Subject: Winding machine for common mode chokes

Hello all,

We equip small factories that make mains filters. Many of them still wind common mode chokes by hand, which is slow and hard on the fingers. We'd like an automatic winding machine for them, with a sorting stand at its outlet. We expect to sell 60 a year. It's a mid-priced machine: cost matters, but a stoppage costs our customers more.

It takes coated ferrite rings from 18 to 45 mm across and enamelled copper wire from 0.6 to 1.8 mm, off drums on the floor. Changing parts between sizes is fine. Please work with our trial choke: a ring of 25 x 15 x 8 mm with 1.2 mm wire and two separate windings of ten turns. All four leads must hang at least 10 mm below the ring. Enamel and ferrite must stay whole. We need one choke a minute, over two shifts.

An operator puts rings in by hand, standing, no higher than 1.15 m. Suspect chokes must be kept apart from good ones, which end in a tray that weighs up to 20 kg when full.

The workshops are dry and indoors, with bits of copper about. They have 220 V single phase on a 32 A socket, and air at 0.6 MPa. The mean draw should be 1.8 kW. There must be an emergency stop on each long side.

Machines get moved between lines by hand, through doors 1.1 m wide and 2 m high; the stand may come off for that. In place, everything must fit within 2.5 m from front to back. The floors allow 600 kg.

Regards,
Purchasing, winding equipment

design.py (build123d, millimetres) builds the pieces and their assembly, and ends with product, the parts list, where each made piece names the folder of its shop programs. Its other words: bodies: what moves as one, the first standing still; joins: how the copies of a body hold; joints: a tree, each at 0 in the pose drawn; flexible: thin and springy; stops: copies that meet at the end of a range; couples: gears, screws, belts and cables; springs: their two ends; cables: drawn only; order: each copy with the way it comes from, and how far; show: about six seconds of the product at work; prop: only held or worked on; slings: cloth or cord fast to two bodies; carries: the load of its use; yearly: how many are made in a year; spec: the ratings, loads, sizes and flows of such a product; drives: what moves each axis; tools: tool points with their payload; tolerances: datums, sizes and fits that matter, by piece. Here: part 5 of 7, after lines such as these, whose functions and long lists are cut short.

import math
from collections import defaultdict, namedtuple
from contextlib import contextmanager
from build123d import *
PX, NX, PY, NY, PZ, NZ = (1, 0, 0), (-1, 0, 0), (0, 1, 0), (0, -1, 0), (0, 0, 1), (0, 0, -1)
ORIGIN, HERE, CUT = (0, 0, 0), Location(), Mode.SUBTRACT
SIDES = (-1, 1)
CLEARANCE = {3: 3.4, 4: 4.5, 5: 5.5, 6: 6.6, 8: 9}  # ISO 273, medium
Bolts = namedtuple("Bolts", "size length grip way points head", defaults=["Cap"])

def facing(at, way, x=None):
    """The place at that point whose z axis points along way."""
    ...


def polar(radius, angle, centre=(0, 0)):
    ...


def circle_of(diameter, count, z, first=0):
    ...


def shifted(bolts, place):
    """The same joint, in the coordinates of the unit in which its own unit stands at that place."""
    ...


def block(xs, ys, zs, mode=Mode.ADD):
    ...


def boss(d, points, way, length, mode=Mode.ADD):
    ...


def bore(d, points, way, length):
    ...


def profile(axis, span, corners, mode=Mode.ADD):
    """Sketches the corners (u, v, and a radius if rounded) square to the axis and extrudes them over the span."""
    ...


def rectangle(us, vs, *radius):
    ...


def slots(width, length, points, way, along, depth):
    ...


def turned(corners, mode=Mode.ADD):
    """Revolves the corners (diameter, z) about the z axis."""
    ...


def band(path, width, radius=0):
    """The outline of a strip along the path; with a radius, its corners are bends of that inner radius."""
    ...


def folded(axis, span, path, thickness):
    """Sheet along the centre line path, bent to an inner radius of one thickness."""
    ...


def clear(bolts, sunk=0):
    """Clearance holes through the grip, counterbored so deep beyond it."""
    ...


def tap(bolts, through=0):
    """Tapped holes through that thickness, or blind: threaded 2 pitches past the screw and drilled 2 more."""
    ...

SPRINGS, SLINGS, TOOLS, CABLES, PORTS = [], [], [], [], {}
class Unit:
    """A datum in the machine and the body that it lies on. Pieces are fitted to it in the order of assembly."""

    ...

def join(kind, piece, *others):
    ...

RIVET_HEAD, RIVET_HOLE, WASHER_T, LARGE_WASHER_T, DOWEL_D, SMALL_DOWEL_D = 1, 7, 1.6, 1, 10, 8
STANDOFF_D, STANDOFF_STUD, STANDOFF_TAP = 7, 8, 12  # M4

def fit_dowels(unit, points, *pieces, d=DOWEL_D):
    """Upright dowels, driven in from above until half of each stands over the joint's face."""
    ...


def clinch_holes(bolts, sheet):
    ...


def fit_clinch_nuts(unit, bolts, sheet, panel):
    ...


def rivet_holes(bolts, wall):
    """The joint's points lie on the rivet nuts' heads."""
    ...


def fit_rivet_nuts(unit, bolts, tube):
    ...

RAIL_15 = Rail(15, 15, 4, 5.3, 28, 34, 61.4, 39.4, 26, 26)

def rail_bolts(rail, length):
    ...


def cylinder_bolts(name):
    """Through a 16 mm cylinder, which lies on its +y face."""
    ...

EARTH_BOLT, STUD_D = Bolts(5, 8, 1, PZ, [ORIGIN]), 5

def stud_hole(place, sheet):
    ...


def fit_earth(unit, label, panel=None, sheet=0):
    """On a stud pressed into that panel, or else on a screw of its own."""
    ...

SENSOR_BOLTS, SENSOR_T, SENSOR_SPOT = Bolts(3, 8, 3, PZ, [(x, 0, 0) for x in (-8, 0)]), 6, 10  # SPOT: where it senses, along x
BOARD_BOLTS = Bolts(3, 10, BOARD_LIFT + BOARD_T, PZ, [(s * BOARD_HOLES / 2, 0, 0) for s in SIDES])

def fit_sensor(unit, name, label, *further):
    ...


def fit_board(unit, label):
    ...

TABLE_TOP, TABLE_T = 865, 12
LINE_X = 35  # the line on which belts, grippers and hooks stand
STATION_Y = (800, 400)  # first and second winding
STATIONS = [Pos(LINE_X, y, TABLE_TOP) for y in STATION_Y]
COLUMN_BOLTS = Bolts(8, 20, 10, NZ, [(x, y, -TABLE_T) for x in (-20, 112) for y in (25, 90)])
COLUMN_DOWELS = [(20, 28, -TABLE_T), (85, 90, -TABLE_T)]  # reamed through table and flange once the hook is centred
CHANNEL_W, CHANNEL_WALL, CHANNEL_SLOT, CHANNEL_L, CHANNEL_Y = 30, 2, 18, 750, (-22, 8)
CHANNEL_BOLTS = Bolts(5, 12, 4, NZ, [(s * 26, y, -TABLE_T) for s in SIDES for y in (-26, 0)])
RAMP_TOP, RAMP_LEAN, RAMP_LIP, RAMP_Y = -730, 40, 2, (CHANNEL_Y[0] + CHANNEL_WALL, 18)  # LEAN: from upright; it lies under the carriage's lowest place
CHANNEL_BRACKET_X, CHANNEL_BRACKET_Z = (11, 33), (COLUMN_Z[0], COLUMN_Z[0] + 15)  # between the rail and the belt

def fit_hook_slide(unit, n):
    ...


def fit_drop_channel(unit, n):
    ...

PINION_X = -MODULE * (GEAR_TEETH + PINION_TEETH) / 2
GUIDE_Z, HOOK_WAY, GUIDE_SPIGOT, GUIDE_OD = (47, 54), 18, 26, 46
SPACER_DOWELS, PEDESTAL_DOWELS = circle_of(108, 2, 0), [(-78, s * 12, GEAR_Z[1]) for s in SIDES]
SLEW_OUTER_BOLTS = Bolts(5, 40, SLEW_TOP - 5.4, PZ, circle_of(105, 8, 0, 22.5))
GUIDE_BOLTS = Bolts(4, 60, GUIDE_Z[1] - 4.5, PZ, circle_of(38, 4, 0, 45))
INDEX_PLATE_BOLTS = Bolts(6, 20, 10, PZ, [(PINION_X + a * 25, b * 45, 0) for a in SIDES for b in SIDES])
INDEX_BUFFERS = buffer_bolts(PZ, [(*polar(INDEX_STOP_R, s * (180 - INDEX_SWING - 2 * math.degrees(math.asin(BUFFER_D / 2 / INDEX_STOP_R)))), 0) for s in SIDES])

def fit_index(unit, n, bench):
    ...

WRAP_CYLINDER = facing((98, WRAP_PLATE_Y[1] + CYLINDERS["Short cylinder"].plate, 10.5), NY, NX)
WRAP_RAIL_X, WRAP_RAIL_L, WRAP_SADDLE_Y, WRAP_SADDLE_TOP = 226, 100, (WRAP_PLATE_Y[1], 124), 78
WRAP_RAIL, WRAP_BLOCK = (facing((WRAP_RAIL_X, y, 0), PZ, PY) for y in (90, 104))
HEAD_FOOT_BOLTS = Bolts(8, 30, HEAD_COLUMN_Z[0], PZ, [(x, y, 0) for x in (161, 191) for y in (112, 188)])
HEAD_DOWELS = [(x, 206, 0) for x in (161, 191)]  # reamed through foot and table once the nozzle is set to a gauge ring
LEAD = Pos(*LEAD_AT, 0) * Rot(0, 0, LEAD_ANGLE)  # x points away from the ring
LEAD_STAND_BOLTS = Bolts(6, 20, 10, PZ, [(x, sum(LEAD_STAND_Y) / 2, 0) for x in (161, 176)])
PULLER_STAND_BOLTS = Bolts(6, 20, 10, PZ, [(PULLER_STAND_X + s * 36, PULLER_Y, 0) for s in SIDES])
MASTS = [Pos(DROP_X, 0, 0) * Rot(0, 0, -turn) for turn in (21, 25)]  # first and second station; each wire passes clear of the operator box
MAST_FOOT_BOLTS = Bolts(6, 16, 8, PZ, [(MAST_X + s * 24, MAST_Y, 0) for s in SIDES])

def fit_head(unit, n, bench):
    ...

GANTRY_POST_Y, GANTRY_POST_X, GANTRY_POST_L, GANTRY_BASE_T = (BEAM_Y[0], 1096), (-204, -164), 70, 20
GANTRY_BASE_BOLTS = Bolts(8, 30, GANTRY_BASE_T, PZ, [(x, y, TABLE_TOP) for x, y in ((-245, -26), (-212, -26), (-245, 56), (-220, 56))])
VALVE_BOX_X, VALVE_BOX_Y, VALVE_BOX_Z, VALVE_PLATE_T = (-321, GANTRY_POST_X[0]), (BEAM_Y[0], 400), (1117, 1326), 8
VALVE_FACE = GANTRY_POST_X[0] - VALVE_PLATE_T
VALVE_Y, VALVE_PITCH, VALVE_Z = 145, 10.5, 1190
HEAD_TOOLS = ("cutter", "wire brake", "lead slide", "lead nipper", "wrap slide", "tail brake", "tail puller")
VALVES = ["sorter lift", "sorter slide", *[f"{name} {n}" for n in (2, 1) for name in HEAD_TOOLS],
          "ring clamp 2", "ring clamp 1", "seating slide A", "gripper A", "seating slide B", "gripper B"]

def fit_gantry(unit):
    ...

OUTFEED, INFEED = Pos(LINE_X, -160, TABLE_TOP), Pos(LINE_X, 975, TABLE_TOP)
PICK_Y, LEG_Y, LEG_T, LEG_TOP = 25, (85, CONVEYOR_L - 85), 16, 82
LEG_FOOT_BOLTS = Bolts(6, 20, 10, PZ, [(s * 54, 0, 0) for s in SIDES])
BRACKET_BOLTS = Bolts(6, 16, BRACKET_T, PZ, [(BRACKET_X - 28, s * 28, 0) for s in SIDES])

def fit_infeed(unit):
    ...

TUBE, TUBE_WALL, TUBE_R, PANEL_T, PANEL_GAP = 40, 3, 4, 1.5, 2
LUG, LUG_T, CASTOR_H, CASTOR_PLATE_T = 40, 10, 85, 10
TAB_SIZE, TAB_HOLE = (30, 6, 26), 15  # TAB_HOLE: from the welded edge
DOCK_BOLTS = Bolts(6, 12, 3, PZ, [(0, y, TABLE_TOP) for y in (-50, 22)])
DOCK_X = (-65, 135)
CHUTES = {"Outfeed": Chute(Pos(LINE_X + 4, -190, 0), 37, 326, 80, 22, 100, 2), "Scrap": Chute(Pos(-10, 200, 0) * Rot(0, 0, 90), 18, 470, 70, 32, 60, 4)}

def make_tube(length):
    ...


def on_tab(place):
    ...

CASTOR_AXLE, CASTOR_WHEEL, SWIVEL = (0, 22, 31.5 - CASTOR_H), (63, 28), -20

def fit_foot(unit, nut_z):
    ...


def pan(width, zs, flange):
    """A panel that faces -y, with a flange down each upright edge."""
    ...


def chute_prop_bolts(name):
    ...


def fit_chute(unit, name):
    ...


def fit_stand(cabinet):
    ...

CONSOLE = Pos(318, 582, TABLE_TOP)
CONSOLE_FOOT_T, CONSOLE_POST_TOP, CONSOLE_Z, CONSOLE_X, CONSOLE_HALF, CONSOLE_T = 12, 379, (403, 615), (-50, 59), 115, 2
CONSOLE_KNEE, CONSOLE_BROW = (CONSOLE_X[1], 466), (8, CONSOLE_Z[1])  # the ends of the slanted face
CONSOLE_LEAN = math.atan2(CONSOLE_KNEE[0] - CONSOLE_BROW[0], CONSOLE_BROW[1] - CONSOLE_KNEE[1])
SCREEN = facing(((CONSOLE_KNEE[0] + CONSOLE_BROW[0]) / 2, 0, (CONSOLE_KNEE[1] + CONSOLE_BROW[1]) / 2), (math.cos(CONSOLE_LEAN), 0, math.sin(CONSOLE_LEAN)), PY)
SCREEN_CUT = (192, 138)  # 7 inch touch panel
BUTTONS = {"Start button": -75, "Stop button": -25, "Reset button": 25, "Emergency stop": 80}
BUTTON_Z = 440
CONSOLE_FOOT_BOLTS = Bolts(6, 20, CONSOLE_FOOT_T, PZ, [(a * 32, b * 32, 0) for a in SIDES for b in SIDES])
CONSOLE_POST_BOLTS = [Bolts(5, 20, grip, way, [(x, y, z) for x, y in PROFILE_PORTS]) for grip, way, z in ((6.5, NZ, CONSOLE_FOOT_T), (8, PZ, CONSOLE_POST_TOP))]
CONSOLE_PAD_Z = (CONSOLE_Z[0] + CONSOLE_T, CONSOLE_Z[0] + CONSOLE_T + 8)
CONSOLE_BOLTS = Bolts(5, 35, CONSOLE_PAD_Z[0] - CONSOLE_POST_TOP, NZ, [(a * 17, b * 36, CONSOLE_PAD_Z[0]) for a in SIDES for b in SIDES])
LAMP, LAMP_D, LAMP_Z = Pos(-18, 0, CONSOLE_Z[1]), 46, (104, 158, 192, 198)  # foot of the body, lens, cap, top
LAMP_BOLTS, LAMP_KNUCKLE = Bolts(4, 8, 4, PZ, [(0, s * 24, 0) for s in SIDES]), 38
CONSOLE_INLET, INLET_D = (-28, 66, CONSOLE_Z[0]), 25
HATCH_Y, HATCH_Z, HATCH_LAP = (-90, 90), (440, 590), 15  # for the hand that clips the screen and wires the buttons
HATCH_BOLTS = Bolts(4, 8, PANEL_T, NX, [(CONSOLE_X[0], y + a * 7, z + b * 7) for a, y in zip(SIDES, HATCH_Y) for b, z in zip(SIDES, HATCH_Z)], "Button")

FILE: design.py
def make_console_face():
    t, (back, front), (low, top) = CONSOLE_T, CONSOLE_X, CONSOLE_Z
    inset = t / 2 * math.tan(CONSOLE_LEAN / 2), t / 2 * math.tan(math.pi / 4 - CONSOLE_LEAN / 2)
    path = [(back + t, top - t / 2), (CONSOLE_BROW[0] - inset[1], top - t / 2), (front - t / 2, CONSOLE_KNEE[1] - inset[0]), (front - t / 2, low + t)]
    with BuildPart() as face:
        folded("y", (t - CONSOLE_HALF, CONSOLE_HALF - t), path, t)
        with Locations(SCREEN):
            Box(*SCREEN_CUT, 3 * t, mode=CUT)
        bore(22.4, [(front, y, BUTTON_Z) for y in BUTTONS.values()], NX, t)
        bore(11, [LAMP.position], NZ, t)
        clinch_holes(shifted(LAMP_BOLTS, LAMP), t)
    return face.part


def make_console_back():
    t, (back, front), (low, top) = CONSOLE_T, CONSOLE_X, CONSOLE_Z
    with BuildPart() as sheet:
        folded("y", (t - CONSOLE_HALF, CONSOLE_HALF - t), [(back + t / 2, top), (back + t / 2, low + t / 2), (front, low + t / 2)], t)
        bore(INLET_D, [CONSOLE_INLET], PZ, t)
        profile("x", (back, back + t), rectangle(HATCH_Y, HATCH_Z, 10), CUT)
        clinch_holes(HATCH_BOLTS, t)
        clear(CONSOLE_BOLTS)
    return sheet.part


def make_console_cover():
    with BuildPart() as cover:
        profile("x", (CONSOLE_X[0] - PANEL_T, CONSOLE_X[0]), rectangle(*[(low - HATCH_LAP, high + HATCH_LAP) for low, high in (HATCH_Y, HATCH_Z)], 5))
        clear(HATCH_BOLTS)
    return cover.part


def make_console_pad():
    with BuildPart() as pad:
        profile("z", CONSOLE_PAD_Z, rectangle((-26, 26), (-45, 45), 4))
        tap(CONSOLE_BOLTS, CONSOLE_PAD_Z[1] - CONSOLE_PAD_Z[0])
    return pad.part


def make_console_end():
    (back, front), (low, top) = CONSOLE_X, CONSOLE_Z
    with BuildPart() as end:
        profile("y", (0, CONSOLE_T), [(back, low, 4), (front, low), (*CONSOLE_KNEE, 4), (*CONSOLE_BROW, 4), (back, top)])
    return end.part


def make_touch_screen():
    w, h = SCREEN_CUT
    with BuildPart() as screen:
        profile("z", (0, 3), rectangle((-w / 2 - 4, w / 2 + 4), (-h / 2 - 4, h / 2 + 4), 4))
        block((0.1 - w / 2, w / 2 - 0.1), (0.1 - h / 2, h / 2 - 0.1), (-28, 0))
        block((-77, 77), (-43, 43), (2.5, 3), CUT)
    return screen.part


def make_push_button():
    with BuildPart() as button:
        turned([(0, -42), (22.3, -42), (22.3, 0), (29, 0), (29, 11), (27, 13), (23, 13), (23, 12), (0, 12)])
    return button.part


def make_emergency_stop():
    with BuildPart() as button:
        turned([(0, -30), (22.3, -30), (22.3, 0), (29, 0), (29, 8), (20, 8), (20, 14), (30, 14), (30, 21), (24, 25), (0, 26)])
    return button.part


def make_tower_lamp():
    body, lens, cap, top = LAMP_Z
    with BuildPart() as lamp:
        turned([(9, 0), (36, 0), (36, 14), (24, 22), (22, 56), (22, body - 8), (LAMP_D, body), (LAMP_D, lens), (20, lens), (20, cap), (LAMP_D, cap), (LAMP_D, top - 1), (LAMP_D - 2, top), (0, top), (0, 40), (9, 40)])
        profile("z", (0, LAMP_BOLTS.grip), rectangle((-16, 16), (-31, 31), 8))
        for d, width in ((36, 28), (14, 33)):  # the stem's folding knuckle and its bolt
            boss(d, [(0, -width / 2, LAMP_KNUCKLE)], PY, width)
        boss(10.8, [ORIGIN], NZ, 5)  # the spigot lines the hole for the lead
        bore(9, [(0, 0, 40)], NZ, 45)
        clear(LAMP_BOLTS)
    return lamp.part

def fit_console(unit):
    with unit.aside("console", PZ):
        unit.fit("Console post", PZ)
        unit.bolt_on("Console foot", CONSOLE_POST_BOLTS[0])
        unit.bolt_on("Console collar", CONSOLE_POST_BOLTS[1])
    unit.screw(CONSOLE_FOOT_BOLTS)
    with unit.aside("operator box", PZ):
        back = unit.fit("Console back", PZ)
        fit_clinch_nuts(unit, HATCH_BOLTS, CONSOLE_T, back)
        join("weld", back, unit.fit("Console pad", PZ))
        with unit.aside("console face", PZ):
            face = unit.fit("Console face", PZ)
            fit_clinch_nuts(unit.at(LAMP), LAMP_BOLTS, CONSOLE_T, face)
        for y, way in ((-CONSOLE_HALF, NY), (CONSOLE_HALF - CONSOLE_T, PY)):
            join("weld", unit.fit("Console end", way, Pos(0, y, 0)), back, face)
        join("weld", back, face)
    unit.screw(CONSOLE_BOLTS)
    join("snap", back, unit.fit("Console grommet", NZ, facing(CONSOLE_INLET, NZ), travel=20))
    # Buttons, screen, controller, isolator and gland come with their own clips or nuts, which aren't drawn
    join("clamp", face, *[unit.fit(name, PX, facing((CONSOLE_X[1], y, BUTTON_Z), PX)) for name, y in BUTTONS.items()])
    join("clamp", face, unit.at(SCREEN).fit("Touch screen", PZ))
    lamp = unit.at(LAMP)
    lamp.put([lamp.copy("Tower lamp"), lamp.copy("Tower lamp lens", Pos(0, 0, LAMP_Z[1]))], PZ)
    lamp.screw(LAMP_BOLTS)
    unit.bolt_on("Console cover", HATCH_BOLTS, travel=15)


# ================================================================ fittings on the table

STOP_BOX, STOP_BOX_SIZE = Pos(-323, 730, TABLE_TOP), (56, 70, 52)
STOP_BOX_BOLTS = Bolts(4, 12, 4, PZ, [(0, s * 42, 0) for s in SIDES])
SIDE_SHELF, SIDE_SHELF_Z, SIDE_SHELF_T = Pos(-362, 880, TABLE_TOP), 80, 12
SIDE_SHELF_D = 148
SIDE_SHELF_POSTS = Bolts(4, STANDOFF_STUD, 0, PZ, circle_of(108, 4, 0, 45))
SIDE_SHELF_BOLTS = Bolts(4, 20, SIDE_SHELF_T, PZ, [(x, y, SIDE_SHELF_Z) for x, y, _ in SIDE_SHELF_POSTS.points])
SIDE_SHELF_TOP = SIDE_SHELF_Z + SIDE_SHELF_T
AIR_UNIT_BOLTS = Bolts(5, 12, 4, PZ, [(0, s * 56, SIDE_SHELF_TOP) for s in SIDES])
TABLE_BOARD = facing((335, 514, TABLE_TOP), PZ)


def make_stop_box():
    w, d, h = STOP_BOX_SIZE
    with BuildPart() as box:
        profile("z", (0, h), rectangle((-w / 2, w / 2), (-d / 2, d / 2), 5))
        profile("z", (0, STOP_BOX_BOLTS.grip), rectangle((-8, 8), (-49, 49), 4))
        block((3 - w / 2, w / 2 - 3), (3 - d / 2, d / 2 - 3), (3, h - 3), CUT)
        bore(22.4, [(0, 0, h)], NZ, 3)
        clear(STOP_BOX_BOLTS)
    return box.part


def make_side_shelf():
    with BuildPart() as shelf:
        boss(SIDE_SHELF_D, [(0, 0, SIDE_SHELF_Z)], PZ, SIDE_SHELF_T)
        clear(SIDE_SHELF_BOLTS)
        tap(AIR_UNIT_BOLTS, SIDE_SHELF_T)
    return shelf.part


def make_air_service_unit():
    z = SIDE_SHELF_TOP
    with BuildPart() as unit:
        profile("z", (z, z + AIR_UNIT_BOLTS.grip), rectangle((-22, 22), (-64, 64), 4))
        block((-28, -24), (-45, 45), (z, z + 110))
        block((-28, -20), (-45, 45), (z, z + AIR_UNIT_BOLTS.grip))
        profile("z", (z + 70, z + 112), rectangle((-25, 25), (-46, 46), 4))
        boss(40, [(0, s * 23, z + 70) for s in SIDES], NZ, 58)  # bowls
        boss(32, [(0, -23, z + 112)], PZ, 30)  # regulator knob
        boss(12, [(14, 46, z + 90)], PY, 26)  # plug for the works' air hose
        clear(AIR_UNIT_BOLTS)
    return unit.part


def fit_table_fittings(unit):
    box, shelf = unit.at(STOP_BOX), unit.at(SIDE_SHELF)
    join("clamp", box.bolt_on("Stop box", STOP_BOX_BOLTS), box.fit("Emergency stop", PZ, Pos(0, 0, STOP_BOX_SIZE[2])))
    shelf.put([shelf.copy("Side shelf post", Pos(p)) for p in SIDE_SHELF_POSTS.points], PZ)
    shelf.bolt_on("Side shelf", SIDE_SHELF_BOLTS)
    shelf.bolt_on("Air service unit", AIR_UNIT_BOLTS)
    fit_board(unit.at(TABLE_BOARD), "table board")


# ================================================================ backplate with the controls (x along the cabinet, y up, z out)

BACKPLATE_X, BACKPLATE_T, BACKPLATE_Y, BACKPLATE_Z = 260, 4, (170, 1160), (190, 770)
CROSS_Y = (200, 730, 1130)  # cross members; the outer two carry the backplate's posts
PANEL = facing((BACKPLATE_X + BACKPLATE_T, 0, 0), PX, PY)
BACKPLATE_POST_X = BACKPLATE_X - RIVET_HEAD - TUBE / 2
BACKPLATE_BOLTS = Bolts(5, 20, BACKPLATE_T, PX, [(BACKPLATE_X, 0, z) for z in (215, 480, 745)])
AMPLIFIER_W, AMPLIFIER_H, AMPLIFIER_D, AMPLIFIER_PITCH, AMPLIFIER_ROW = 42, 150, 125, 56, (258, 650)
AMPLIFIER_BOLTS = Bolts(4, 8, 3, PZ, [(0, s * (AMPLIFIER_H / 2 + 7), 0) for s in SIDES])
AXES = ["outfeed belt", "hook 2", "index 2", "wrap 2", "feed 2", "lift A", "lift B", "hook 1", "index 1", "wrap 1", "feed 1", "traverse A", "traverse B", "ring belt"]
POST_GAP = 36  # between the seventh drive and the eighth, where the frame's middle post stands in front
AMPLIFIERS = {axis: Pos(AMPLIFIER_ROW[0] + k * AMPLIFIER_PITCH + POST_GAP * (k >= len(AXES) / 2), AMPLIFIER_ROW[1], 0) for k, axis in enumerate(AXES)}
SHIELDS, SHIELD_W, SHIELD_BOLTS = [Pos(y, 745, 0) for y in (285, 670)], 110, Bolts(4, 6, PANEL_T, PZ, [(s * 35, 17, 0) for s in SIDES], "Button")
PROBE = Pos(440, 757, 0)
DIN_ROWS, DIN_L, DIN_H, DIN_MID = (440, 270), 800, 7.5, 660
DIN_BOLTS = Bolts(4, 6, 1, PZ, [(x, 0, 0) for x in (-385, -5, 385)], "Button")
TRUNK_Z, CABLE_WINDOWS = (170, 360, 525), (330, 900)  # wiring runs below, between and above the rails
WINDOW, BACKPLATE_EARTH = (40, 160), Pos(720, 235, 0) * Rot(0, 0, 180)
Module = namedtuple("Module", "row at width height depth")
MODULES = {
    "PLC": Module(0, 400, 180, 90, 75), "Input and output block": Module(0, 560, 110, 90, 75), "Safety relay": Module(0, 720, 23, 100, 112), "Signal terminals": Module(0, 900, 200, 50, 45),
    "Power supply": Module(1, 340, 60, 125, 114), "Stepper supply": Module(1, 430, 60, 125, 114), "Power terminals": Module(1, 570, 120, 50, 45),
    "Fuse terminals": Module(1, 680, 40, 70, 55), "Contactor": Module(1, 760, 45, 80, 86), "Branch breakers": Module(1, 840, 90, 82, 70),
    "Mains filter": Module(1, 930, 60, 100, 70), "Circuit breaker": Module(1, 1000, 36, 82, 70),
}


def make_backplate():
    with BuildPart() as plate:
        profile("z", (-BACKPLATE_T, 0), rectangle(BACKPLATE_Y, BACKPLATE_Z, 5))
        slots(*WINDOW, [(y, TRUNK_Z[2], 0) for y in CABLE_WINDOWS], NZ, PX, BACKPLATE_T)
        stud_hole(BACKPLATE_EARTH, BACKPLATE_T)
        for y in CROSS_Y[::2]:
            clear(shifted(BACKPLATE_BOLTS, PANEL.inverse() * Pos(0, y, 0)))
        for bolts in (*[shifted(AMPLIFIER_BOLTS, place) for place in AMPLIFIERS.values()], *[shifted(DIN_BOLTS, Pos(DIN_MID, z, 0)) for z in DIN_ROWS]):
            tap(bolts, BACKPLATE_T)
        for bolts in (shifted(SENSOR_BOLTS, PROBE), *[shifted(SHIELD_BOLTS, place) for place in SHIELDS]):
            tap(bolts, BACKPLATE_T)
    return plate.part


def make_chip_shield():  # a tray over the drives, for wire ends that fall through a grommet of the table
    t, out = PANEL_T, AMPLIFIER_D - 8
    with BuildPart() as shield:
        folded("x", (-SHIELD_W / 2, SHIELD_W / 2), [(24, t / 2), (0, t / 2), (0, out), (10, out)], t)
        clear(SHIELD_BOLTS)
    return shield.part


def make_edge_trim():
    width, length = WINDOW
    with BuildPart() as trim:
        for grow, z, height in ((4, 0, 1.5), (0, -BACKPLATE_T, BACKPLATE_T), (2, -BACKPLATE_T - 1.5, 1.5)):
            with BuildSketch(Plane.XY.offset(z)):
                SlotOverall(length + grow, width + grow)
                SlotOverall(length - 3, width - 3, mode=CUT)
            extrude(amount=height)
    return trim.part


def make_din_rail():
    with BuildPart() as rail:
        profile("x", (-DIN_L / 2, DIN_L / 2), band([(-17.5, DIN_H - 0.5), (-13, DIN_H - 0.5), (-13, 0.5), (13, 0.5), (13, DIN_H - 0.5), (17.5, DIN_H - 0.5)], 1))
        clear(DIN_BOLTS)
    return rail.part


def make_amplifier():
    w, h = AMPLIFIER_W / 2, AMPLIFIER_H / 2
    with BuildPart() as amplifier:
        block((-w, w), (-h, h), (0, AMPLIFIER_D))
        block((-w, w), (-h - 13, h + 13), (0, AMPLIFIER_BOLTS.grip))
        with Locations(*[(x, 0, AMPLIFIER_D / 2) for x in (-18, -13, -8)]):  # heat sink
            Box(2.5, AMPLIFIER_H, AMPLIFIER_D - 40, mode=CUT)
        with Locations(*[(8, y, AMPLIFIER_D + 4) for y in (-50, -5, 40)]):  # plugs for mains, bus and motor
            Box(14, 32, 8)
        clear(AMPLIFIER_BOLTS)
    return amplifier.part


def make_module(name):
    m = MODULES[name]
    with BuildPart() as module:
        block((-m.width / 2, m.width / 2), (-m.height / 2, m.height / 2), (DIN_H - 3, m.depth))
        block((-m.width / 2, m.width / 2), (-17.55, 17.55), (DIN_H - 1.05, DIN_H), CUT)  # spring clip for the top-hat rail
        block((-m.width / 2, m.width / 2), (-16.7, 16.7), (0, DIN_H), CUT)
        for s in SIDES:  # terminal steps
            block((-m.width / 2, m.width / 2), (s * m.height / 2, s * (m.height / 2 - 12)), (m.depth - 15, m.depth), CUT)
    return module.part


def fit_backplate(cabinet):
    unit = cabinet.at(PANEL)
    with unit.aside("backplate", PZ, 2, (-DEPTH - 20, 0, 0)):
        plate = unit.fit("Backplate", PZ)
        fit_earth(unit.at(BACKPLATE_EARTH), "backplate", plate, BACKPLATE_T)
        rails = [unit.at(Pos(DIN_MID, z, 0)).bolt_on("DIN rail", DIN_BOLTS) for z in DIN_ROWS]
        for axis, place in AMPLIFIERS.items():
            unit.at(place).bolt_on("Hook drive" if "hook" in axis else "Stepper drive" if "belt" in axis else "Servo drive", AMPLIFIER_BOLTS)
        for place in SHIELDS:
            unit.at(place).bolt_on("Chip shield", SHIELD_BOLTS)
        fit_sensor(unit.at(PROBE), "Temperature probe", "probe")
        for name, m in MODULES.items():
            join("snap", unit.fit(name, PZ, Pos(m.at, DIN_ROWS[m.row], 0)), rails[m.row])
    for y in CROSS_Y[::2]:
        cabinet.at(Pos(0, y, 0)).screw(BACKPLATE_BOLTS)
    join("snap", plate, *unit.put([unit.copy("Edge trim", Pos(y, TRUNK_Z[2], 0)) for y in CABLE_WINDOWS], PZ, 15))


# ================================================================ cabinet: datum on the floor, under the middle of the near face

WIDTH, DEPTH, FRAME_Z, FLOOR_T = 880, 1280, (105, TABLE_TOP - TABLE_T), 2
OPENING_Z, SIDE_OPENING = (FRAME_Z[0] + TUBE, FRAME_Z[1] - TUBE), (DEPTH - 3 * TUBE) / 2
POST_X, INNER_X = (WIDTH - TUBE) / 2, WIDTH / 2 - TUBE
FAR_END = Pos(0, DEPTH, 0) * Rot(0, 0, 180)
CORNER_CASTOR, CORNER_PLATE = (-59, 92), (-100, 130)  # from the post
CABINET_CASTOR_W, CABINET_CASTOR_BOLTS = 36, Bolts(8, 12, 4, NZ, [(a * 31, b * 26, 0) for a in SIDES for b in SIDES])  # as high as the stand's, but for 300 kg
TABLE_LUGS = [(s * (INNER_X - LUG / 2), y) for s in SIDES for y in (90, DEPTH / 2, DEPTH - 90)]
TABLE_BOLTS = Bolts(6, 16, 5.5, PZ, [(x, y, FRAME_Z[1]) for x, y in TABLE_LUGS])
END_PANEL_BOLTS = Bolts(5, 16, PANEL_T, NX, [(INNER_X - RIVET_HEAD, TUBE / 2, sum(OPENING_Z) / 2 + k * 280) for k in (-1, 0, 1)], "Button")
PANEL_FACE, PANEL_BACK = 1, 1 + PANEL_T
PANEL_EARTH, FRAME_EARTH, TABLE_EARTH = facing((60, PANEL_BACK, 240), PY), facing((INNER_X - TAB_HOLE, 560, 122), NX, NY), facing((360, 860, FRAME_Z[1]), NZ)
SIDE_PANELS = [Pos(s * WIDTH / 2, DEPTH / 2 + k * (SIDE_OPENING + TUBE) / 2, 0) * Rot(0, 0, s * 90) for s in SIDES for k in SIDES]
SIDE_PANEL_BOLTS = Bolts(5, 8, PANEL_T, NY, [(s * 220, PANEL_BACK, z) for z in (OPENING_Z[0] + TAB_HOLE, OPENING_Z[1] - TAB_HOLE) for s in SIDES], "Button")
SIDE_EARTH = facing((190, PANEL_BACK, 250), PY)
SCRAP_HOLE = [(-180, CHANNEL_BRACKET_X[1] + 4), (CHANNEL_Y[0] - 4, RAMP_Y[1] + 4)]  # the ramps stand in these slots, and the offcuts fall over through them
FAN, FAN_SQUARE, FAN_HOLES, FAN_T, GUARD_T = facing((-292, PANEL_BACK, 729), NY), 120, 105, 38, 2
FAN_BOLTS = Bolts(4, 12, PANEL_T + GUARD_T, PZ, [(a * FAN_HOLES / 2, b * FAN_HOLES / 2, 0) for a in SIDES for b in SIDES], "Button")
THERMOSTAT, STAND_OUTLET, PANEL_BOARD = facing((-342, PANEL_FACE, 597), NY), (-191, PANEL_FACE, 781), facing((-58, PANEL_FACE, 742), NY)
ISOLATOR, MAINS_GLAND = facing((-300, PANEL_FACE, 700), NY), facing((-330, PANEL_FACE, 230), NY)  # on the far panel
PLUG_D, CORD_D, GLAND_D = 66, 15, 25
MAINS_PLUG = facing((100, DEPTH + 130, PLUG_D / 2), NX)  # on the floor behind the machine
GROMMET_D, TABLE_GROMMETS = 44, {"air": (-238, 440), "gantry": (-238, 520), "far": (-240, 1010), 1: (330, 670), 2: (330, 270)}
TIE_BOLT = Bolts(4, 12, 4, PZ, [(-32, 0, 0)])
CABLE_TIES = [Pos(x, y, TABLE_TOP) for x, y in TABLE_GROMMETS.values()]


def make_corner_post():
    with BuildPart() as post:
        add(make_tube(FRAME_Z[1] - FRAME_Z[0]))
        rivet_holes(shifted(END_PANEL_BOLTS, Pos(-POST_X, -TUBE / 2, -FRAME_Z[0])), TUBE_WALL)
    return post.part


def make_backplate_post():
    low = FRAME_Z[0]
    with BuildPart() as post:
        add(make_tube(OPENING_Z[1] - low))
        rivet_holes(shifted(BACKPLATE_BOLTS, Pos(-BACKPLATE_POST_X, 0, -low)), TUBE_WALL)
    return post.part


def make_corner_plate():
    t = CASTOR_PLATE_T
    with BuildPart() as plate:
        profile("z", (-t / 2, t / 2), rectangle((CORNER_PLATE[0], TUBE / 2), (-TUBE / 2, CORNER_PLATE[1]), 4))
        bore(16, [(0, 0, -t / 2)], PZ, t)
        tap(shifted(CABINET_CASTOR_BOLTS, Pos(*CORNER_CASTOR, -t / 2)), t)
    return plate.part


def make_cabinet_floor():
    x, y = POST_X + CORNER_PLATE[0] - 2, TUBE / 2 + CORNER_PLATE[1] + 2  # notched round the corner plates
    half = [(x, TUBE / 2), (x, y, 3), (POST_X, y), (POST_X, DEPTH - y), (x, DEPTH - y, 3), (x, DEPTH - TUBE / 2)]
    with BuildPart() as floor:
        profile("z", (FRAME_Z[0] - FLOOR_T, FRAME_Z[0]), half + [(-u, *rest) for u, *rest in half[::-1]])
        for station in STATION_Y:
            profile("z", (FRAME_Z[0] - FLOOR_T, FRAME_Z[0]), rectangle(*[[at + edge for edge in edges] for at, edges in zip((LINE_X, station), SCRAP_HOLE)], 3), CUT)
        bore(CLEARANCE[6], [(s * x - s * 40, v, FRAME_Z[0]) for s in SIDES for v in (y + 40, DEPTH - y - 40)], NZ, FLOOR_T)  # drains
    return floor.part


def end_panel():
    pan(2 * (INNER_X - RIVET_HEAD), OPENING_Z, 32)
    stud_hole(PANEL_EARTH, PANEL_T)
    for place in (HERE, Pos(0, TUBE, 0) * Rot(0, 0, 180)):
        clear(shifted(END_PANEL_BOLTS, place))


def make_near_panel():
    with BuildPart() as panel:
        end_panel()
        bore(FAN_SQUARE - 6, [FAN.position], NY, PANEL_T)
        clear(shifted(FAN_BOLTS, FAN))
        with Locations(THERMOSTAT):
            Box(45, 45, 10, mode=CUT)  # DIN 43700 cut-out
        bore(GROMMET_D, [STAND_OUTLET], PY, PANEL_T)
        clinch_holes(shifted(BOARD_BOLTS, PANEL_BOARD), PANEL_T)
    return panel.part


def make_far_panel():
    with BuildPart() as panel:
        end_panel()
        slots(6, 80, [(x, PANEL_FACE, 220 + 16 * k) for x in (-180, -80) for k in range(8)], PY, PX, PANEL_T)  # air inlet
        bore(22.4, [ISOLATOR.position], PY, PANEL_T)
        bore(GLAND_D + 0.2, [MAINS_GLAND.position], PY, PANEL_T)
    return panel.part


def make_side_panel():
    with BuildPart() as panel:
        pan(SIDE_OPENING - 2 * PANEL_GAP, OPENING_Z, 20)
        slots(6, 80, [(x, PANEL_FACE, 220 + 16 * k) for x in (-100, 0, 100) for k in range(5)], PY, PX, PANEL_T)
        stud_hole(SIDE_EARTH, PANEL_T)
        clear(SIDE_PANEL_BOLTS)
    return panel.part


def make_table():
    tapped = [shifted(bolts, place) for place in STATIONS for bolts in (COLUMN_BOLTS, SLEW_OUTER_BOLTS, GUIDE_BOLTS, INDEX_PLATE_BOLTS, INDEX_BUFFERS, HEAD_FOOT_BOLTS)]
    tapped += [shifted(*pair) for place, mast in zip(STATIONS, MASTS) for pair in ((MAST_FOOT_BOLTS, place * mast), (LEAD_STAND_BOLTS, place * LEAD))]
    tapped += [shifted(bolts, place) for place in STATIONS for bolts in (CHANNEL_BOLTS, shifted(rail_bolts(RAIL_15, WRAP_RAIL_L), WRAP_RAIL), shifted(cylinder_bolts("Short cylinder"), WRAP_CYLINDER))]
    tapped += [shifted(GANTRY_BASE_BOLTS, Pos(0, y, 0)) for y in GANTRY_POST_Y] + [shifted(DOCK_BOLTS._replace(points=DOCK_BOLTS.points[1:]), Pos(x, 0, 0)) for x in DOCK_X]
    tapped += [shifted(LEG_FOOT_BOLTS, place * Pos(0, y, 0)) for place, y in ((OUTFEED, LEG_Y[1]), (INFEED, LEG_Y[0]), (INFEED, LEG_Y[1]))]
    tapped += [shifted(*pair) for pair in ((BRACKET_BOLTS, INFEED), (chute_prop_bolts("Scrap"), CHUTES["Scrap"].place), (CONSOLE_FOOT_BOLTS, CONSOLE), (STOP_BOX_BOLTS, STOP_BOX), (SIDE_SHELF_POSTS, SIDE_SHELF), (BOARD_BOLTS, TABLE_BOARD), (EARTH_BOLT, TABLE_EARTH))]
    tapped += [shifted(TIE_BOLT, place) for place in CABLE_TIES] + [shifted(PULLER_STAND_BOLTS, place) for place in STATIONS]
    thickness = (FRAME_Z[1], TABLE_TOP)
    with BuildPart() as table:
        profile("z", thickness, rectangle((-WIDTH / 2, WIDTH / 2), (0, DEPTH), 4))
        for y in STATION_Y:
            profile("z", thickness, rectangle((LINE_X + PINION_X - 32, LINE_X + PINION_X + 32), (y - 32, y + 32), 5), CUT)  # the index motor hangs through
        bore(GUIDE_SPIGOT, [place.position for place in STATIONS], NZ, TABLE_T)
        bore(DOWEL_D, [place.position + (x, y, 0) for place in STATIONS for x, y, _ in (*COLUMN_DOWELS, *SPACER_DOWELS, *HEAD_DOWELS)], NZ, TABLE_T)
        bore(GROMMET_D, [(x, y, TABLE_TOP) for x, y in TABLE_GROMMETS.values()], NZ, TABLE_T)
        clear(TABLE_BOLTS, sunk=7)
        for bolts in tapped:
            tap(bolts, TABLE_T)
    return table.part


def make_fan():  # its rotor is drawn with the frame
    half = FAN_SQUARE / 2
    with BuildPart() as fan:
        profile("z", (-FAN_T, 0), rectangle((-half, half), (-half, half), 6))
        bore(FAN_SQUARE - 5, [ORIGIN], NZ, FAN_T)
        boss(54, [(0, 0, -1)], NZ, FAN_T - 2)  # motor
        with Locations((0, 0, 2 - FAN_T)):
            with PolarLocations(42, 4, 45):
                Box(36, 5, 4)
        with Locations(*[Rot(0, 0, 72 * k) * Pos(39, 0, -17) * Rot(35, 0, 0) for k in range(5)]):  # blades
            Box(30, 30, 1.5)
        tap(FAN_BOLTS, 10)
    return fan.part


def make_fan_guard():
    with BuildPart() as guard:
        with BuildSketch(Plane.XY.offset(PANEL_T)):
            for radius in range(58, 20, -7):
                Circle(radius + 0.9)
                Circle(radius - 0.9, mode=CUT)
            Circle(23)
            with PolarLocations(46, 4, 45):
                Rectangle(52, 1.8)
            with Locations(*[p[:2] for p in FAN_BOLTS.points]):
                Circle(4.5)
        extrude(amount=GUARD_T)
        clear(FAN_BOLTS)
    return guard.part


def make_thermostat():
    with BuildPart() as controller:
        profile("z", (0, 8), rectangle((-24, 24), (-24, 24), 1.5))
        block((-22.45, 22.45), (-22.45, 22.45), (-80, 0))
        block((-20, 20), (-8, 20), (7.5, 8), CUT)  # display
        with Locations((0, -16, 8)):
            with GridLocations(10, 1, 4, 1):
                Box(7, 6, 2)
    return controller.part


def make_cable_tie():  # takes the pull of a bundle at its grommet; drawn before it is pulled tight
    d = GROMMET_D - 6
    with BuildPart() as tie:
        profile("y", (-6, 6), [(-38, 0), (-25, 0), (-25, 3), (-d / 2 - 0.5, 3), (-d / 2 - 0.5, 8), (-27, 8), (-27, TIE_BOLT.grip), (-38, TIE_BOLT.grip)])
        turned([(d, 3), (d + 2.6, 3), (d + 2.6, 7.8), (d, 7.8)])
        clear(TIE_BOLT)
    return tie.part


def make_isolator():
    with BuildPart() as switch:
        profile("z", (0, 8), rectangle((-24, 24), (-24, 24), 4))
        boss(36, [(0, 0, 8)], PZ, 10)
        block((-5, 5), (-20, 20), (18, 30))
        boss(22.3, [ORIGIN], NZ, 55)
    return switch.part


def make_gland():
    with BuildPart() as gland:
        turned([(CORD_D + 1, -10), (GLAND_D + 0.1, -10), (GLAND_D + 0.1, 0), (33, 0), (33, 17), (24, 26), (CORD_D + 1, 26)])
    return gland.part


def make_mains_plug():
    with BuildPart() as plug:
        turned([(0, 0), (30, 0), (42, 30), (PLUG_D, 55), (PLUG_D, 105), (57, 105), (57, 150), (51, 150), (51, 108), (0, 108)])
        boss(6, circle_of(25, 3, 108), PZ, 38)
    return plug.part


def fit_frame(unit):
    (low, top), ends = FRAME_Z, (TUBE / 2, DEPTH - TUBE / 2)
    floor = unit.fit("Cabinet floor", PZ)
    posts, sills, heads = {}, {}, {}
    for s in SIDES:
        sills[s] = unit.fit("Side rail", (s, 0, 0), facing((s * POST_X, TUBE, low + TUBE / 2), PY))
        posts[s] = unit.put([unit.copy("Corner post", Pos(s * POST_X, y, low) * Rot(0, 0, 90 - 90 * s)) for y in ends], PZ)
        middle = unit.fit("Middle post", PZ, Pos(s * POST_X, DEPTH / 2, OPENING_Z[0]))
        heads[s] = unit.fit("Side rail", PZ, facing((s * POST_X, TUBE, top - TUBE / 2), PY))
        for rail in (sills[s], heads[s]):
            join("weld", rail, *posts[s], middle)
        join("weld", floor, sills[s])
    for k, (y, way) in enumerate(zip(ends, (NY, PY))):
        for z in (top - TUBE / 2, low + TUBE / 2):
            join("weld", rail := unit.fit("Cross rail", way, facing((-INNER_X, y, z), PX)), posts[-1][k], posts[1][k])
        join("weld", floor, rail)
        for s in SIDES:  # the plate is turned over for the other hand
            plate = unit.fit("Corner plate", NZ, Pos(s * POST_X, y, low - CASTOR_PLATE_T / 2) * Rot(180 * k, 90 - 90 * s, 0))
            join("weld", plate, posts[s][k], sills[s], rail)
    uprights = {y: unit.fit("Backplate post", PZ, Pos(BACKPLATE_POST_X, y, low)) for y in CROSS_Y[::2]}
    for y in CROSS_Y:
        join("weld", rail := unit.fit("Cross rail", PZ, facing((-INNER_X, y, top - TUBE / 2), PX)), *heads.values())
        if y in uprights:
            join("weld", uprights[y], rail, floor)
    for s in SIDES:
        join("weld", heads[s], *unit.put([unit.copy("Lug", Pos(x, y, top)) for x, y in TABLE_LUGS if x * s > 0], PZ))
    for place in SIDE_PANELS:
        side, s = unit.at(place), 1 if place.position.X > 0 else -1
        for rail, points, turn in ((sills[s], SIDE_PANEL_BOLTS.points[:2], 0), (heads[s], SIDE_PANEL_BOLTS.points[2:], 180)):
            join("weld", rail, *side.put([side.copy("Panel tab", Pos(p) * Rot(0, turn, 0)) for p in points], NY, 20))
    join("weld", sills[1], unit.fit("Panel tab", NX, FRAME_EARTH, travel=20))
    fit_earth(unit.at(on_tab(FRAME_EARTH)), "frame")
    for y, upright in uprights.items():
        fit_rivet_nuts(unit.at(Pos(0, y, 0)), BACKPLATE_BOLTS, upright)
    for s in SIDES:
        for y, post in zip(ends, posts[s]):
            fit_rivet_nuts(unit.at(Pos(0, y - s * TUBE / 2, 0) * Rot(0, 0, 90 - 90 * s)), END_PANEL_BOLTS, post)
    for y, inward in zip(ends, (1, -1)):
        for s in SIDES:
            castor = unit.at(Pos(s * (POST_X + CORNER_CASTOR[0]), y + inward * CORNER_CASTOR[1], low - CASTOR_PLATE_T))
            castor.put([castor.copy("Cabinet castor"), castor.copy("Cabinet castor wheel", facing(CASTOR_AXLE, PX))], NZ)
            castor.screw_singly(CABINET_CASTOR_BOLTS)
            fit_foot(unit.at(Pos(s * POST_X, y, 0)), low - CASTOR_PLATE_T)


def fit_end_panel(unit, name, board=None):
    with unit.aside(name.lower(), NY, 80):
        panel = unit.fit(name, NY)
        if board:
            fit_clinch_nuts(unit.at(board), BOARD_BOLTS, PANEL_T, panel)
        fit_earth(unit.at(PANEL_EARTH), name.lower(), panel, PANEL_T)
    for place, inward in ((HERE, 1), (Pos(0, TUBE, 0) * Rot(0, 0, 180), -1)):
        unit.at(place).screw(END_PANEL_BOLTS, (-60, inward * 60, 0), (0, 0, 800))
    return panel


def fit_cabinet(unit):
    fit_frame(unit)
    fit_backplate(unit)
    near, far = fit_end_panel(unit, "Near panel", PANEL_BOARD), fit_end_panel(unit.at(FAR_END), "Far panel")
    unit.at(FAN).fit("Fan", NZ, travel=50)
    unit.at(FAN).bolt_on("Fan guard", FAN_BOLTS)
    join("clamp", near, unit.at(THERMOSTAT).fit("Temperature controller", PZ, travel=100))
    join("snap", near, unit.fit("Panel grommet", NY, facing(STAND_OUTLET, NY), travel=20))
    fit_board(unit.at(PANEL_BOARD), "stand board")
    join("clamp", far, unit.at(FAR_END * ISOLATOR).fit("Mains isolator", PZ), unit.at(FAR_END * MAINS_GLAND).fit("Mains gland", PZ))
    with unit.aside("table", PZ, 800):
        table = unit.fit("Table", PZ)
        fit_earth(unit.at(TABLE_EARTH), "table")
        for n, place in enumerate(STATIONS, 1):
            with unit.aside(f"hook slide {n}", NZ):
                flange = fit_hook_slide(unit.at(place), n)
            unit.at(place).screw_singly(COLUMN_BOLTS)
            fit_dowels(unit.at(place), COLUMN_DOWELS, flange, table)
            fit_drop_channel(unit.at(place), n)
    unit.screw(TABLE_BOLTS)
    join("snap", table, *unit.put([unit.copy("Table grommet", Pos(x, y, TABLE_TOP)) for x, y in TABLE_GROMMETS.values()], PZ, 30))
    for place in CABLE_TIES:
        unit.at(place).bolt_on("Cable tie", TIE_BOLT, travel=20)
    return table


def fit_side_panel(unit, n):
    with unit.aside(f"side panel {n}", NY, 80):
        fit_earth(unit.at(SIDE_EARTH), f"side panel {n}", unit.fit("Side panel", NY), PANEL_T)
    unit.screw(SIDE_PANEL_BOLTS)


MACHINE = Unit()
BENCH = fit_cabinet(MACHINE)
for number, station in enumerate(STATIONS, 1):
    fit_index(MACHINE.at(station), number, BENCH)
fit_gantry(MACHINE)
fit_infeed(MACHINE.at(INFEED))
for number, station in enumerate(STATIONS, 1):
    fit_head(MACHINE.at(station), number, BENCH)
fit_chute(MACHINE, "Scrap")
fit_stand(MACHINE)
fit_console(MACHINE.at(CONSOLE))
fit_table_fittings(MACHINE)
for number, opening in enumerate(SIDE_PANELS, 1):
    fit_side_panel(MACHINE.at(opening), number)
MACHINE.fit("Mains plug", PZ, MAINS_PLUG)


# ================================================================ cables, air tubes and wire: routes
# Rails:
#   230 V, 32 A: plug, cord 3 x 6 mm2, gland, isolator, breaker C32, filter, power terminals. From there through fuses to the
#     24 V supply and the temperature controller, whose Pt100 hangs over the drives and whose relay runs the fan; and through
#     the contactor to five branch breakers: C13 for each three servo drives (1350 W at most, 2.5 mm2), C6 for the stepper supply.
#     The motors are rated 4.1 kW in all, but work in turn: 1.8 kW is the mean.
#   48 V, 5 A: stepper supply to the drives of ring belt and outfeed belt.
#   24 V, 10 A: power supply through four 4 A fuses to the signal terminals; from there PLC, extension, safety relay, screen,
#     lamp, valves, sensors, and the brakes of hooks and lifts, which their drives switch.
#   Air, 0.6 MPa: service unit with dump valve to the manifold; two 4 mm tubes from each of its 22 valves. Wire brakes,
#     tail brakes and seating slides run at 0.2 MPa, on regulator plates.
# Each motor has the drive of its axis' name and one hybrid cable for power, encoder and brake (750 W: 1.5 mm2, the others
# 0.75 mm2). The drives hang on the PLC's bus. Hook limits, ring sensor and the gantry's board, which gathers the home
# switches, go to the signal terminals; the boards of table (lead slides) and stand (part counter) go to the extension.
# The lifts' home switches, and the reed switches of the other cylinders and grippers, have a 3 mm lead beside their tubes, to the manifold's input block.
# The leads of buttons and lamp share the screen's cable.
# Both emergency stops lie in series on the safety relay's two channels: a stop of category 1. Its instant contact has the PLC
# brake every axis; its delayed ones then take the servos' torque off and drop the contactor, which cuts them and the
# stepper supply; the brakes fall and the air is vented. The reset button arms it again.
# Backplate, frame, table, all six panels and the stand each have their own earth wire; the operator box carries 24 V only.

BLACK, PALE, BLUE, EARTH, SIGNAL = "black rubber", "#d9d9d6 plastic", "#1f6f9a plastic", "#9aa838 plastic", "#77797c plastic"
DRIVE_PLUG_X, DRIVE_PLUG_Y, ROOF_Z = BACKPLATE_X + BACKPLATE_T + AMPLIFIER_D + 4, 8, 785  # ROOF_Z: runs under the table
LINE_SIDES = (*SIDES, 0)
ROUND_BUNDLE = [k for k in range(49) if k not in (0, 6, 42, 48)]  # seven by seven without the corners, to pass a grommet
NEAR_CROSSING, FAR_CROSSING, TRAY_END_Y = 290, 752, 950  # the ways across the cabinet, and down from the chain tray

def cable(d, finish, *route):
    """Lays a cable round these corners, bent as gently as they allow. A body's name holds for the corners after it."""
    body, corners = "frame", []
    for item in route:
        if isinstance(item, str):
            body = item
        else:
            corners.append((body, Vector(item)))
    legs = [b - a for (_, a), (_, b) in zip(corners, corners[1:])]
    turns = [0, *[math.tan(math.radians(a.get_angle(b)) / 2) for a, b in zip(legs, legs[1:])], 0]
    through = [(*corners[0], legs[0])]
    for k in range(1, len(legs)):
        radius = min(10 * d, *[0.96 * legs[j].length / (turns[j] + turns[j + 1] + 1e-6) for j in (k - 1, k)])
        body, corner = corners[k]
        through += [(body, corner + leg.normalized() * (s * max(radius * turns[k], 0.1)), leg) for s, leg in zip(SIDES, legs[k - 1:])]
    through.append((*corners[-1], legs[-1]))
    CABLES.append({"d": d, "finish": finish, "through": [[body, [round(v, 2) for v in p], [round(v, 4) for v in way.normalized()]] for body, p, way in through]})


def plug(name, length=30, k=0):
    """The last two corners of a cable that ends at this port."""
    point, way = PORTS[name][k]
    return point + way * length, point


def abreast(k, pitch, *corners, grid=(4, 4)):
    """The corners for the k-th of the cables that run side by side, so many across and so many deep."""
    across, deep = grid
    u, v = (k % across - (across - 1) / 2) * pitch, (k // across - (deep - 1) / 2) * pitch
    return [Vector(corner) + Vector(u, v, u + v) for corner in corners]


def up_through(grommet, height, below=ROOF_Z):
    return [(*TABLE_GROMMETS[grommet], z) for z in (below, height)]


def from_drive(axis):
    y = AMPLIFIERS[axis].position.X + DRIVE_PLUG_Y
    return [(DRIVE_PLUG_X + 1, y, z) for z in (AMPLIFIER_ROW[1] + 56, AMPLIFIER_ROW[1] + 80, ROOF_Z - 10)]


def terminal(name, trunk, along=0, out=35):
    """From a module's terminal to the wiring run above or below it."""
    m, z = MODULES[name], TRUNK_Z[trunk]
    x = BACKPLATE_X + BACKPLATE_T + min(out, m.depth - 20)
    return (x, m.at + along, DIN_ROWS[m.row] + math.copysign(m.height / 2, z - DIN_ROWS[m.row])), (x, m.at + along, z)


def from_signals(k, name="Signal terminals"):
    """Out of the k-th terminal and up behind the drives, through the backplate's window."""
    start, (x, y, z) = terminal(name, 2, 7 * k - 45, 24)
    window = min(CABLE_WINDOWS, key=lambda at: abs(at - y)) + 7 * k - 45
    return start, (x, y, z), *[(x, window, z)] * (window != y), (200, window, z)


def wire_cabinet():
    gland, isolator = (FAR_END * MAINS_GLAND).position, (FAR_END * ISOLATOR * Pos(0, 0, -55)).position
    cable(CORD_D, BLACK, MAINS_PLUG.position, (gland.X, MAINS_PLUG.position.Y, PLUG_D / 2), gland + (0, 110, 0), gland + (0, 28, 0), gland + (0, -14, 0), gland + (0, -95, 0), isolator + (5, -60, -120), isolator + (5, -60, 0), isolator + (5, 0, 0))
    cable(10, BLACK, isolator + (-6, 0, 0), isolator + (-6, -90, 0), (isolator.X - 6, isolator.Y - 90, TRUNK_Z[1]), *terminal("Circuit breaker", 1)[::-1])
    for d, finish, trunk, first, second in (
        (10, BLACK, 0, ("Circuit breaker", 0), ("Mains filter", 10)), (10, BLACK, 0, ("Mains filter", -20), ("Power terminals", 50)),
        (10, BLACK, 0, ("Power terminals", 25), ("Contactor", 0)), (10, BLACK, 1, ("Contactor", -10), ("Branch breakers", 36)),
        (6, BLACK, 0, ("Branch breakers", -36), ("Stepper supply", 0)), (6, BLACK, 0, ("Power terminals", -15), ("Fuse terminals", -16)),
        (6, BLACK, 0, ("Fuse terminals", 2), ("Power supply", 0)),
        (5, BLUE, 1, ("Power supply", 0), ("Fuse terminals", 4)), (5, BLUE, 1, ("Fuse terminals", 14), ("Signal terminals", -90)),
        (4, BLUE, 1, ("Signal terminals", -75), ("PLC", 60)), (4, BLUE, 1, ("Signal terminals", -60), ("Safety relay", 6)),
        (4, BLUE, 1, ("Safety relay", -6), ("Contactor", 15)), (5, SIGNAL, 1, ("PLC", 80), ("Input and output block", -20)),
        (4, SIGNAL, 1, ("Safety relay", 0), ("PLC", 40)),
    ):
        cable(d, finish, *terminal(first[0], trunk, first[1]), *terminal(second[0], trunk, second[1])[::-1])
    plugs = [place.position.X + DRIVE_PLUG_Y for place in AMPLIFIERS.values()]
    mains_z, bus_z = AMPLIFIER_ROW[1] - 50, AMPLIFIER_ROW[1] - 5
    for k, (a, b) in enumerate(zip(plugs, plugs[1:])):  # bus with safe torque off from drive to drive, and mains within each three
        for d, finish, z in [(5, SIGNAL, bus_z)] + [(7, BLACK, mains_z)] * bool(k % 3):
            cable(d, finish, (DRIVE_PLUG_X, a + 7, z), (DRIVE_PLUG_X, b - 7, z))
    feeds = [(7, BLACK, terminal("Branch breakers", 0, 18 * k - 18), y) for k, y in enumerate(plugs[1:-1:3])]
    feeds += [(5, BLUE, terminal("Stepper supply", 1, along), y) for along, y in ((-10, plugs[0]), (10, plugs[-1]))]
    for k, (d, finish, (start, (x, at, z)), y) in enumerate(feeds):
        run = TRUNK_Z[1] + 8 * (5 - k)
        cable(d, finish, start, (x, at, z), *[(DRIVE_PLUG_X - 20, at, z)] * (z < TRUNK_Z[1]), *[(DRIVE_PLUG_X, at, run)] * (abs(at - y) > 50), (DRIVE_PLUG_X, y, run), (DRIVE_PLUG_X, y, mains_z - 16))
    for name, y, z in (("PLC", plugs[0] - 7, bus_z + 7), ("Safety relay", plugs[1] - 7, bus_z - 9)):
        cable(5, SIGNAL, *terminal(name, 2, -5, 60), (DRIVE_PLUG_X, y - 20, TRUNK_Z[2]), (DRIVE_PLUG_X, y - 20, z), (DRIVE_PLUG_X, y, z))
    for name, trunk, along, *route in (
        ("backplate", 0, 58, (272, 720, TRUNK_Z[0])), ("table", 1, 35, (382, 605, TRUNK_Z[1]), (382, 800, TRUNK_Z[1]), (410, 810, 400), (410, 810, 780), (360, 790, 815)),
        ("frame", 0, -55, (310, 480, 132)), ("near panel", 0, 15, (200, 330, 160), (60, 60, 170)), ("far panel", 0, 40, (300, 1200, 165), (-60, 1225, 170)),
        ("side panel 1", 0, -48, (200, 340, 150), (-380, 160, 170)), ("side panel 2", 0, -40, (200, 640, 150), (-380, 740, 170)),
        ("side panel 3", 0, -32, (385, 520, TRUNK_Z[0])), ("side panel 4", 0, 32, (330, 700, 160), (385, 1090, TRUNK_Z[0])),
    ):
        cable(4, EARTH, *terminal("Power terminals", trunk, along), *route, *plug(name + " earth", 25))
    controller, fan = (THERMOSTAT * Pos(0, 0, -80)).position, (FAN * Pos(0, 0, 1 - FAN_T)).position
    cable(6, BLACK, *terminal("Fuse terminals", 0, -8), (200, 300, TRUNK_Z[0] - 20), (controller.X - 10, 140, TRUNK_Z[0]), controller + (-10, 45, 0), controller + (-10, 0, 0))
    cable(5, BLACK, controller + (10, 0, 0), controller + (10, 35, 0), fan + (0, 60, 0), fan)
    corner, probe = plug("probe", 25)
    cable(3, SIGNAL, probe, corner, corner + (0, -5, 30), corner + (-70, -30, 30), (-300, 200, 650), controller + (0, 50, 12), controller + (0, 0, 12))
    for n, y in enumerate(STATION_Y, 1):
        cable(9, BLACK, *from_drive(f"hook {n}"), (300, y + (370 if n == 1 else 340), ROOF_Z + 12), *plug(f"hook {n}", 63 if n == 1 else 33))
        for k, end in enumerate(("lower", "upper")):
            corner, switch = plug(f"hook {n} {end} limit", 14)
            cable(3, BLACK, *from_signals(2 * n + k - 2), (180, y + 90, TRUNK_Z[2] + 6 * k), (-25, y + 90, TRUNK_Z[2] + 6 * k), corner + (-30, 0, 0), corner, switch)


def lines(*names):
    """Each actuator's two tubes, sides 0 and 1, and its reed switches' lead, side 2."""
    return [(name, side) for name in names for side in range(2 if name.startswith("lead") else 3)]


def line(side, *route, tube=PALE):
    cable(*((4, tube) if side < 2 else (3, SIGNAL)), *route)


def from_valve(name, side):
    """From the valve's port to the open far end of the valve box."""
    k = VALVES.index(name)
    port = Vector(VALVE_FACE - 30 + 8 * LINE_SIDES[side], VALVE_Y + VALVE_PITCH * k, VALVE_Z)
    return port, port + (0, 0, -22 - 5 * (k % 4)), (port.X + 5 * (k // 4 - 2), VALVE_BOX_Y[1] + 10, VALVE_Z - 22 - 5 * (k % 4))


def under_table(name, side):
    """From the valve down through the table, and to the near crossing."""
    k = ROUND_BUNDLE[lines(*VALVES).index((name, side))]
    return *from_valve(name, side), *abreast(k, 4.2, *up_through("air", 1110, ROOF_Z - 10)[::-1], (-170, NEAR_CROSSING, ROOF_Z - 10), grid=(7, 7))


def wire_station(n):
    y, (gx, gy) = STATION_Y[n - 1], TABLE_GROMMETS[n]
    cable(7, BLACK, *from_drive(f"index {n}"), *[(200, NEAR_CROSSING + 30 if n == 2 else FAR_CROSSING, ROOF_Z), (-20, y - 50, 725)], *plug(f"index {n}", 50))
    cable(7, BLACK, *from_drive(f"wrap {n}"), *abreast(0, 7, *up_through(n, 945, ROOF_Z + 10)), (250, y - 140, 925), f"wrap slide {n}", (175, y - 130, 910), (175, y - 85, 910), *plug(f"wrap {n}", 18))
    cable(7, BLACK, *from_drive(f"feed {n}"), *abreast(12, 7, *up_through(n, 925)), (325, y - 50, 925), (315, y + 24, 935), *plug(f"feed {n}", 45))
    for k, (name, side) in enumerate(lines(*[f"{tool} {n}" for tool in HEAD_TOOLS])):
        j, s = HEAD_TOOLS.index(name[:-2]), LINE_SIDES[side]
        corner, port = plug(name, (22, 30, 18, 28, 38, 38, 38)[j] + 8 * (side == 2 and j < 3), side)
        if j < 2:  # under the puller, up behind the feed, and in an arch over the slanted cylinders
            bundle = [(352, y - 50, 915), (352, y + 50, 915), (290, y + 108, 1000), (290, y + 108, 1150), (240, y + 108, 1240), (190, y + 85, 1315)]
            ends = [(120 + 5 * k, y + 75, 1365 + 3 * k), (corner.X + 45, y + 62 + 4 * s, 1412 + 4 * s), (corner.X - 6, corner.Y + 26, corner.Z + 6)]
        elif j == 2:
            bundle, ends = [], [(250, y - 148 + 3 * s, corner.Z)]
        elif j == 3:  # the nipper's tubes have a loop for its slide
            bundle, ends = [(318, gy - 5, 1040)], [(262, y - 145 + 3 * s, 1045), f"lead slide {n}"]
        elif j == 4:
            bundle, ends = [(400, gy + 30, 900), (400, y + 236, 895)], [(180, y + 236 + 4 * s, 885)]
        elif j == 5:  # they hang over the middle of the puller's stroke
            bundle, ends = [(335, y - 110, 1060)], [(352 + 5 * s, y - 90, 1120), (300 + 5 * s, y - 70, 1185 + 4 * s), f"tail puller {n}", (265 + 4 * s, y - 50, corner.Z + 25)]
        else:
            bundle, ends = [(400, gy + 15, 945)], [(corner.X, y - 75, corner.Z - 10 + 5 * s)]
        riser = abreast(k, 4.2, *[(gx, NEAR_CROSSING, ROOF_Z)] * (n == 1), *up_through(n, 930, ROOF_Z + 5), *bundle, grid=(3, 7))
        line(side, *under_table(name, side), *riser, *ends, corner, port)
    for name, side in lines(f"ring clamp {n}"):  # the loop lets the clamp swing both ways
        s = LINE_SIDES[side]
        x, z = -218 - 4 * s, 1035 - 10 * n
        slack = [(u, y + v + 4 * s, w + 4 * s) for u, v, w in ((-140, -75, 930), (-195, -75, 965), (-195, 0, 995))]
        line(side, *from_valve(name, side), (x, 470, 1110), (x, 490, z), (x, y - 4 * s + (25 if n == 2 else -25), z), (x + 20, y + 4 * s, 890), (-150, y + 4 * s, 890), *slack, f"index {n}", *plug(name, 30 + 10 * (side == 2), side))
    wire_path(n)


def round_wheel(centre, radius, first, last):
    """The corners of a run round a wheel, from one angle to the other."""
    count = math.ceil(abs(last - first) / 30)
    step = (last - first) / count
    return [polar(radius / math.cos(math.radians(step / 2)), first + step * (k + 0.5), centre) for k in range(count)]
